We supply racks to data halls and need a hinged front cover for the vertical cable manager of our 800 mm wide racks, to hide the cables and still let technicians reach them.
The cable manager is already in use and cannot be changed.

1. We need 4,000 covers a year. This is a cheap accessory, so cost matters a great deal.
2. It mounts on two rows of fingers, 101 mm between row centres, at the EIA-310 pitch of 44.45 mm. The fingers are 6 mm thick. Each tip carries upright round ears, 6 mm in diameter, standing free for 10 mm above and below the finger. The gap between neighbouring ears is 7 mm, centred on the rack-unit lines.
3. One cover fills 24U (1,066.8 mm) and hides the ears. Two must stack in 48U without leaving their own spaces.
4. Overall width is at most 130 mm. Closed and unloaded, nothing stands more than 16 mm in front of the ears' axes.
5. It opens from either long edge by at least 120° and lifts off completely, without tools and without moving a cable. No single push or pull exceeds 40 N.
6. Opened, it stays where it is left, in moving aisle air and with the rack 1° out of plumb.
7. Cables may press on its back with 30 N at one spot on the centreline, at any height. It must stay on, take no set and bow no more than 20 mm.
8. Mass is at most 1.3 kg.
9. It works indoors at 10 to 45 °C and 20 to 80% humidity. Any plastic is UL 94 V-0.
10. It is black, has no loose hardware, and cannot cut a cable jacket.

The designer's answer:

**What the cover has to survive**

Three cases size it. Cables push forward with 30 N at the worst height. The open cover hangs from one edge only. A hand works each fastening, so its hold on the manager must lie between its share of the cable load and 40 N.

**Opening from either edge**

A pinned hinge on one edge and a latch on the other opens one way only. Magnets open both ways, but they give the open cover no axis to turn on. I use one snap clip as both hinge and latch, on both edges. Free one edge and the other edge's sockets turn on the round ears; free both and the cover comes off.

**Three pairs, 11U apart**

The panel bends as a strip between clip pairs. Two pairs 978 mm apart would let the chosen sheet bow 171 mm under 30 N (PL³/48EI). Three pairs are needed, and each must meet a gap between ears, so the spacing goes in whole rack units.

At 11U (489 mm) the panel runs 44 mm past the end clips. It bows about 15 mm with the load between clips and 3 mm with it at the end. At 10U it would bow only 12 mm, but run 88 mm past the clips, and a load at its very end would put 37 N on that pair. That is 19 N a clip, more than the 17.8 N it holds at low friction. At 9U the end would move 25 mm, over the limit.

**A flat steel strip**

The panel is mild steel S235, 110 × 1,065 × 1.21 mm. The width covers the ears, which span 101 + 6 = 107 mm.

- Thickness: 1.0 mm sheet would bow 27 mm; 1.5 mm would weigh 1.38 kg before any clips. At 1.21 mm the strip has I = 110 × 1.21³/12 = 16.2 mm⁴ and the steel weighs 1.11 kg.
- Plastic: 3 mm rigid PVC, at 2.8 GPa, would bow about 76 mm.
- Aluminium: 2 mm is stiff enough and lighter, but the metal costs more per panel, and the mass limit does not call for it.
- Folded edges: a flange reaching 6 mm back from the face would meet the fingers at about 112°, short of 120°, and adds a folding operation.

The flat edge lies 4.5 mm outside the hinge axis and its back 9.8 mm in front of it. It meets the finger's side at 139°.

**The socket that snaps and turns**

Two spring lips close round the ears. The socket is 5.9 mm across at the clip's ends and slightly tighter toward the middle through mould draft, so it grips the 6 mm ear. The mouth is about 5.1 mm. The lips are 1.35 mm thick at the ends and 1.54 mm at the middle, and flare at 35° to lead the ear in.

Each lip bends about 0.45 mm over 8.9 mm. At 1.45 mm mean thickness the strain is 1.5 × 1.45 × 0.45/8.9² = 1.2%. This is why the axis sits 11 mm behind the face: at 8 mm the lip would be 5.9 mm long and strain 2.8%. I estimate 29 N to snap on and 23 N to pull off, or 17.8 N with low friction. Lips 0.05 mm thinner would have (1.4/1.45)³ = 0.90 of the stiffness and hold only 16 N then, short of the 16.7 N that cables can put on a clip.

Seated, each lip presses with an estimated 10 N. Six lips on the hinge side give 6 × 10 × 0.35 × 3 mm = 63 N mm of friction, perhaps half after creep. A 1° lean asks for 11.4 N × sin 1° × 51 mm = 10 N mm, and aisle air about as much again.

**Carrying the weight**

Lip friction could hold 6 × 10 × 0.35 = 21 N, but half of that after creep is less than the cover's 11.4 N. A post therefore stands between the lips, free of both, and rests on the ear below. It is 6 mm high in the 7 mm gap.

Its tip narrows to 2 mm through ramps above and below, so it finds the gap up to 2.5 mm off height. The ramps finish their lift before the ears reach the lips.

**Holding clip to panel**

Rivets would add parts and an operation. Instead each clip slides over the panel's edge:

- A 2 mm key on the jaw behind the sheet enters a 2.4 mm notch and carries the weight. After powder it has 0.12 mm of play a side.
- A barb on the front pad reaches 1 mm into a window. Its ramp meets the panel first; its square face stops the clip coming back. A pull on the socket presses the pad to the sheet and keeps the barb in.
- A small shelf on the jaw is sprung back 0.16 mm by the coated sheet and stops rattle.

The pad, about 22 mm square and 2.5 mm proud, takes the thumb and hides both cut-outs.

**Clip material**

The clip is PC-ABS, to be ordered in black and in a V-0 grade. Nylon snaps well but loses much of its stiffness in damp air, and the grip would go with it. Acetal is hard to obtain in V-0.

**Making 4,000 panels and 24,000 clips**

The panel is laser cut with notches and windows in the same set-up as the outline. A metre-long blanking die would not pay at this number. Edges are brushed free of burrs, then the panel is phosphated and powder coated to about 80 µm a face. The notch, window and slot allow for the coat.

The clip is injection moulded. Opened front to back, the tool would need slides for slot and socket. Drawn along the hinge axis and parted at mid-height, it needs none, because key, barb and post straddle the parting. Draft is 0.5°, except on the 2 mm high key. The pad tapers from end to end, so no parting line crosses it. One shape serves both edges, turned end for end.

Nothing is bought in.

**Putting it together**

1. Inspect the cured panel and lay it in a padded fixture.
2. Push three clips onto one edge until the barbs click.
3. Turn three more end for end and push them onto the other edge.
4. Tug each clip, try the cover on a master set of ears, and pack it.

Clips go on after the oven, which would soften them.

**Check against the brief**

1. Volume and cost: the processes suit 4,000 a year; not costed, so panel, clip and mould must be priced before release.
2. Fit to the manager: met at nominal sizes; grip to be tested on real ears.
3. 24U space: met at nominal sizes. The 1,065 mm panel has 0.9 mm at each end. Post play, key play and coat use 0.7 mm at the bottom, so about 0.2 mm remains and cut length needs care. Ears hidden: met.
4. Width and front limit: met, 115 mm over the clips against 130 and 13.5 mm in front of the axes against 16.
5. Opening: met, 139° from either edge against 120°, no tools. Cables left unmoved: to be tested, as the hinge-side clips swing about 14 mm behind the ears' axes, where cables may leave between the fingers. Hand force: to be tested; estimated at 29 N on and 23 N off, and up to 38 N on with high friction, or 42 N if the lips are also 0.05 mm thicker.
6. Staying open: to be tested, with about 31 N mm after creep against about 20.
7. Cable load:
   - Bow: met, 0.015PL³/EI = 15 mm against 20. Sheet of 1.11 mm would reach 20 mm, so the order must exclude anything thinner.
   - Set: met by the panel. Its worst nominal stress is between clips: 0.207 × 30 × 489/26.8 mm³ = 113 MPa against 235. At the clip lines, where the cut-outs leave 85 mm of width, it is 68 MPa at most. Creep of the clips under a lasting load: to be tested.
   - Staying on: to be tested. A load at the very end puts 30 × (1 + 1.25 × 43.5/489)/2 = 16.7 N on each clip of that pair, against 23 N estimated and 17.8 N with low friction. The hardest push is 38 N against 40. Hold and push each pass by under a tenth on estimates, and 0.05 mm on the lips' thickness fails one or the other. The lips must be thickened and the 35° lead-in made shallower to offset the push; then moulded clips must show the hold at 45 °C and the push at 10 °C.
8. Mass: met, 1.13 kg, or about 1.16 kg with powder, against 1.3.
9. Climate: to be tested for creep at 45 °C. Humidity: met, as PC-ABS takes up little water and the steel is phosphated and coated. V-0: not shown until a grade is chosen whose UL listing reaches down to the lips' 1.35 mm.
10. Black: not yet, as the model's #2f3234 is a dark grey; powder and plastic must be ordered in black. No loose hardware: met. Cable jackets: to be tested on first panels.

These weak spots stay open. Because a hand must release each clip, 30 N pressing beside one clip instead of on the centreline can unsnap it; I must ask the buyer whether cables can press there. There is no separate stop or tether: at 139° an estimated 9 N more on the free edge pops the cover off. I estimate that the plastic starts to yield at 60 N sideways on a clip. Both figures are to be tested. As a metre of steel could fall on a technician, the instructions must warn that a knock can free the open cover, and that it is to be lifted off before anyone works beneath it. A tether that unhooks by hand must also be added. The clips also insulate the panel, and it has no earth stud; if the buyer bonds such covers, it needs one, with a lead.

design.py (build123d, millimetres) builds the pieces and their assembly, and ends with product, the parts list, where each made piece names the folder of its shop programs. Its other words: bodies: what moves as one, the first standing still; joins: how the copies of a body hold; rocks: how it rocks; order: each copy with the way it comes from, and how far; show: about six seconds of the product at work; stands: false if it is held, hung or bolted down; mounted: what a wall, door or bench holds; part_of: the larger machine; limbs: a latch, tab or flap that bends as part of its piece; yearly: how many are made in a year; spec: the ratings, loads, sizes and flows of such a product; tools: tool points with their payload.

FILE: design.py
"""Hinged cover for a vertical cable manager: a steel panel and six clips, each both hinge and latch."""
from math import acos, atan2, cos, degrees, hypot, radians, sqrt

from build123d import *


U = 44.45                    # EIA-310 rack unit, the pitch of the manager's fingers
LENGTH = 24 * U - 1.8        # stays within its 24U as it settles on the ears; two sections stack to 48U
WIDTH = 110
SHEET = 1.21                 # 18 gauge, of a structural grade since no fold stiffens it
CORNER = 3
CLIP_PITCH = 11 * U          # EIA-310: every clip meets a gap between two fingers
LEVELS = [-CLIP_PITCH, 0, CLIP_PITCH]
PLACES = [(hand, LENGTH / 2 + z) for hand in (1, -1) for z in LEVELS]  # right edge, then left

# Clip: x runs outward from the panel's edge, y backward from its face, z along the hinge
CLIP_W = 22
CLIP_H = 22
PROUD = 2.5                  # of the panel's face
OVERHANG = 2.5               # past the panel's edge
ROUND = 1
DRAFT = 0.5
PLAY = 0.35                  # round the sheet, for powder coat, draft and the scatter of cut and mould
SKIN = 0.1                   # the share of the slot's play on the pad's side, which its draft takes up
FIT = 0.2                    # a side, round key and barb; the coat takes 0.08 of it
SLOT_R = 0.4
ROOT_R = 0.6                 # at the roots of lips and seat
JAW_L, JAW_T = 19, 1.9
JAW_LEAD = 0.8               # chamfer at the slot's mouth
KEY_L, KEY_H = 7.5, 2        # carries the panel by its notch
KEY_NOSE = 9                 # from the edge
KEY_BITE = 0.7               # into the sheet
CATCH = 16                   # from the edge to the barb's square face
BARB_L, BARB_H = 2.6, 6
BITE = 1                     # of the barb into the sheet
BARB_LAND = 0.5
SHELF = 14                   # from the edge; sprung back by the coat, it presses the sheet to the pad
SHELF_L, SHELF_RAMP = 1.5, 1
JAW_FACE = SHEET + 2 * PLAY - SKIN
JAW_BACK = JAW_FACE + JAW_T

# Socket for the round fingertip ears of the manager, which has its maker's own sizes
ROWS = 101                   # between the two rows of ears
AXIS_X = (ROWS - WIDTH) / 2
AXIS_Y = 11
EAR = 6                      # across, and the fingers' thickness
SOCKET = EAR - 0.1           # the lips keep a light grip on the ear, which holds the open cover
MOUTH = EAR - 1
CREST_R = 0.4
LIP = 1.35                   # a clip snaps on with about 29 N and off with 23 N
LEAD_IN, FLARE = 35, 4.5     # angle and length of the lips' flared tips
SEAT_W = 2                   # rib that the ears bottom on
SEAT_Y = AXIS_Y - EAR / 2 - 0.1
POST_H = 6                   # stands in the cable gap of 7 between two ears and rests on the lower
RAMP_L, RAMP_H = 3.5, 2      # at the post's tip, above and below: they lift a sagging cover onto the ears
CREST_Y = AXIS_Y + sqrt(SOCKET**2 - MOUTH**2) / 2
DEPTH = CREST_Y + FLARE * cos(radians(LEAD_IN)) + PLAY
# The panel's edge meets the fingers' sides as the cover swings open; forced further, the sockets unsnap unharmed
SWING = int(degrees(atan2(AXIS_Y - SHEET, -AXIS_X) + acos(EAR / 2 / hypot(AXIS_X, AXIS_Y - SHEET))))

# Cut-outs under each pad, as (middle from the edge, size across, size along)
NOTCH = (0, 2 * (KEY_NOSE + PLAY), KEY_H + 2 * FIT)
WINDOW = (CATCH + BARB_L / 2, BARB_L + 2 * FIT, BARB_H + 4 * PLAY)
CUT_R = 0.6

SURROUND = 16                # how far the hollow reaches past the clip


def make_panel():
    with BuildPart() as panel:
        with BuildSketch(Plane.XZ):
            RectangleRounded(WIDTH, LENGTH, CORNER)
            for inset, across, along in (NOTCH, WINDOW):
                with GridLocations(WIDTH - 2 * inset, CLIP_PITCH, 2, len(LEVELS)):
                    RectangleRounded(across, along, CUT_R, mode=Mode.SUBTRACT)
        extrude(amount=-SHEET)
    return panel.part


def socket_section():
    """Two spring lips that close round the ear and flare out, and the seat between them."""
    waist, crest = (SOCKET / 2, AXIS_Y), (MOUTH / 2, CREST_Y)
    with BuildSketch() as socket:
        with BuildLine():
            Line((SOCKET / 2, JAW_BACK), waist)
            RadiusArc(waist, crest, -SOCKET / 2)
            PolarLine(crest, FLARE, 90 - LEAD_IN)
            offset(amount=LIP, side=Side.RIGHT)
        make_face()
        fillet(socket.vertices().sort_by_distance((MOUTH / 2 + LIP, CREST_Y))[0], ROOT_R)
        fillet(socket.vertices().sort_by(Axis.X)[0], CREST_R)
        mirror(about=Plane.YZ)
        with Locations((0, JAW_BACK)):
            Rectangle(SEAT_W, SEAT_Y - JAW_BACK, align=(Align.CENTER, Align.MIN))
    return socket.sketch.moved(Location((AXIS_X, 0)))


def clip_hollow():
    """The slot and the room round jaw and socket, drafted from the clip's lower end to its middle."""
    socket = socket_section()
    inner, outer, back = -JAW_L - SURROUND, OVERHANG + ROUND, DEPTH + SURROUND
    with BuildPart() as hollow:
        with BuildSketch(Plane.XY.offset(-CLIP_H / 2)) as section:
            Polygon((inner, -SKIN), (PLAY, -SKIN), (PLAY, JAW_FACE),                                    # slot
                    (JAW_LEAD - JAW_L, JAW_FACE), (-JAW_L, JAW_FACE + JAW_LEAD), (-JAW_L, JAW_BACK),    # jaw
                    (OVERHANG - ROUND, JAW_BACK), (outer, JAW_BACK - 2 * ROUND),                        # edge wall
                    (SURROUND, JAW_BACK - 2 * ROUND), (SURROUND, back), (inner, back), align=None)
            fillet(section.vertices().filter_by_position(Axis.X, 0, 2 * PLAY), SLOT_R)
            add(socket, mode=Mode.SUBTRACT)
            roots = section.vertices().filter_by_position(Axis.Y, JAW_BACK - PLAY, JAW_BACK + PLAY)
            fillet(roots.filter_by_position(Axis.X, AXIS_X - SOCKET / 2 - LIP - PLAY, OVERHANG / 4), ROOT_R)
        extrude(amount=CLIP_H / 2, taper=DRAFT)
    return hollow.part


def make_clip():
    hollow = clip_hollow()
    with BuildPart() as clip:
        # pad and edge wall taper from end to end, so that no parting line crosses them
        with BuildSketch(Plane.XY.offset(-CLIP_H / 2)) as blank:
            with Locations((OVERHANG, -PROUD)):
                Rectangle(CLIP_W, PROUD + DEPTH + ROUND, align=(Align.MAX, Align.MIN))
            fillet(blank.vertices().group_by(Axis.Y)[0], ROUND)
        extrude(amount=CLIP_H, taper=DRAFT)
        add([hollow, hollow.mirror(Plane.XY)], mode=Mode.SUBTRACT)
        # key on the jaw, clear of pad and floor so that the slot can spring open; its round nose finds the notch
        with BuildSketch(Plane.XZ.offset(-JAW_FACE)):
            with Locations((KEY_L / 2 - KEY_NOSE, 0)):
                SlotOverall(KEY_L, KEY_H)
        extrude(amount=JAW_FACE - SHEET + KEY_BITE)
        with BuildSketch():
            # barb on the pad, which a pull on the socket presses to the sheet: ramp toward the mouth, square catch
            Polygon((-CATCH - BARB_L, -SKIN), (-CATCH, -SKIN), (-CATCH, BITE), (-CATCH - BARB_LAND, BITE), align=None)
            # shelf on the jaw, between window and notch
            with Locations((-SHELF, 0)):
                Polygon((-SHELF_RAMP, JAW_FACE), (0, SHEET), (SHELF_L, SHEET), (SHELF_L, JAW_FACE), align=None)
        extrude(amount=BARB_H / 2, both=True, taper=DRAFT)
        # thrust post on the seat, clear of both lips, with a ramp above and below its tip
        with BuildSketch():
            with Locations((AXIS_X, JAW_BACK)):
                Rectangle(SEAT_W, DEPTH - JAW_BACK, align=(Align.CENTER, Align.MIN))
        extrude(amount=POST_H / 2, both=True, taper=DRAFT)
        for end in (1, -1):
            flat = clip.faces().sort_by_distance((AXIS_X, AXIS_Y, end * POST_H / 2))[0]
            chamfer(flat.edges().sort_by(Axis.Y)[-1], RAMP_L, RAMP_H, reference=flat)
    return clip.part


if __name__ == "__main__":
    panel, clip = make_panel(), make_clip()
    assembly = Compound(children=[
        Location((0, 0, LENGTH / 2)) * panel,  # Panel-1
        *[Location((hand * WIDTH / 2, 0, z), (0, 0 if hand > 0 else 180, 0)) * clip for hand, z in PLACES],  # Hinge clip
    ])

CLIPS = [f"Hinge clip-{n + 1}" for n in range(len(PLACES))]
RIGHT, LEFT = CLIPS[:len(LEVELS)], CLIPS[len(LEVELS):]
LIP_X, LIP_ROOT = (SOCKET + LIP) / 2, JAW_BACK + 1.25 * ROOT_R
SPREAD = round(degrees((EAR - MOUTH) / 2 / (CREST_Y - JAW_BACK)), 1)  # of a lip as an ear passes its crest
UNSNAP = round(degrees((CREST_Y - AXIS_Y) / ROWS), 1)                 # of the cover at that moment
LIPS = [{"name": f"{name} lip {copy[-1]}", "of": copy, "range": [0, SPREAD],
         "box": [[AXIS_X + min(side * LIP_X / 2, side * 2 * LIP_X), LIP_ROOT, -CLIP_H],
                 [AXIS_X + max(side * LIP_X / 2, side * 2 * LIP_X), DEPTH + 1, CLIP_H]],
         "at": [hand * (ROWS / 2 + side * LIP_X), LIP_ROOT, z], "axis": [0, 0, -hand * side]}
        for copy, (hand, z) in zip(CLIPS, PLACES) for name, side in (("inner", -1), ("outer", 1))]


def pose(swing, spread, seconds):
    """The cover opened by its left edge, with that edge's lips spread."""
    return {"move": {"rock": swing, **{lip["name"]: spread for lip in LIPS if lip["of"] in LEFT}}, "seconds": seconds}


product = {
    "name": "Hinged cover for a vertical cable manager",
    "yearly": 4000,
    "part_of": "vertical cable manager",
    "stands": False,
    "mounted": CLIPS,  # snapped on the manager's ears: all six when shut, the three of one edge when open
    "pieces": {
        "Panel": {"folder": "panel", "material": "mild steel S235", "finish": "#2f3234 paint"},  # a powder coat
        "Hinge clip": {"folder": "hinge_clip", "material": "PC-ABS V0", "finish": "#2f3234 plastic"},
    },
    "bodies": {"cover": ["Panel-1", *CLIPS]},
    "joins": [[copy, "Panel-1", "snap"] for copy in CLIPS],
    "limbs": LIPS,
    "rocks": {"axis": [0, 0, 1], "centre": [ROWS / 2, AXIS_Y, LENGTH / 2], "range": [0, SWING]},
    "order": [{"put": ["Panel-1"]},
              {"put": RIGHT, "from": [1, 0, 0], "travel": CLIP_W},
              {"put": LEFT, "from": [-1, 0, 0], "travel": CLIP_W}],
    "show": [pose(UNSNAP, SPREAD, 0.4), pose(2 * UNSNAP, 0, 0.2), pose(SWING, 0, 2.4),
             pose(2 * UNSNAP, 0, 2.4), pose(UNSNAP, SPREAD, 0.4), pose(0, 0, 0.2)],
    "spec": {"size": [WIDTH + 2 * OVERHANG, round(PROUD + DEPTH), LENGTH], "grams": 1130,
             # cables lean on the whole length of its back; here they act at one point, between two clips
             "loads": [{"on": "Panel-1", "newtons": 30, "way": [0, -1, 0], "at": [0, SHEET, (LENGTH + CLIP_PITCH) / 2]}],
             # it has no release to press: each clip is pulled in turn, by its pad and the flared tip of its outer lip
             "swap": {"pull": [0, -1, 0], "grip": "Hinge clip-5", "tools": False}},
}
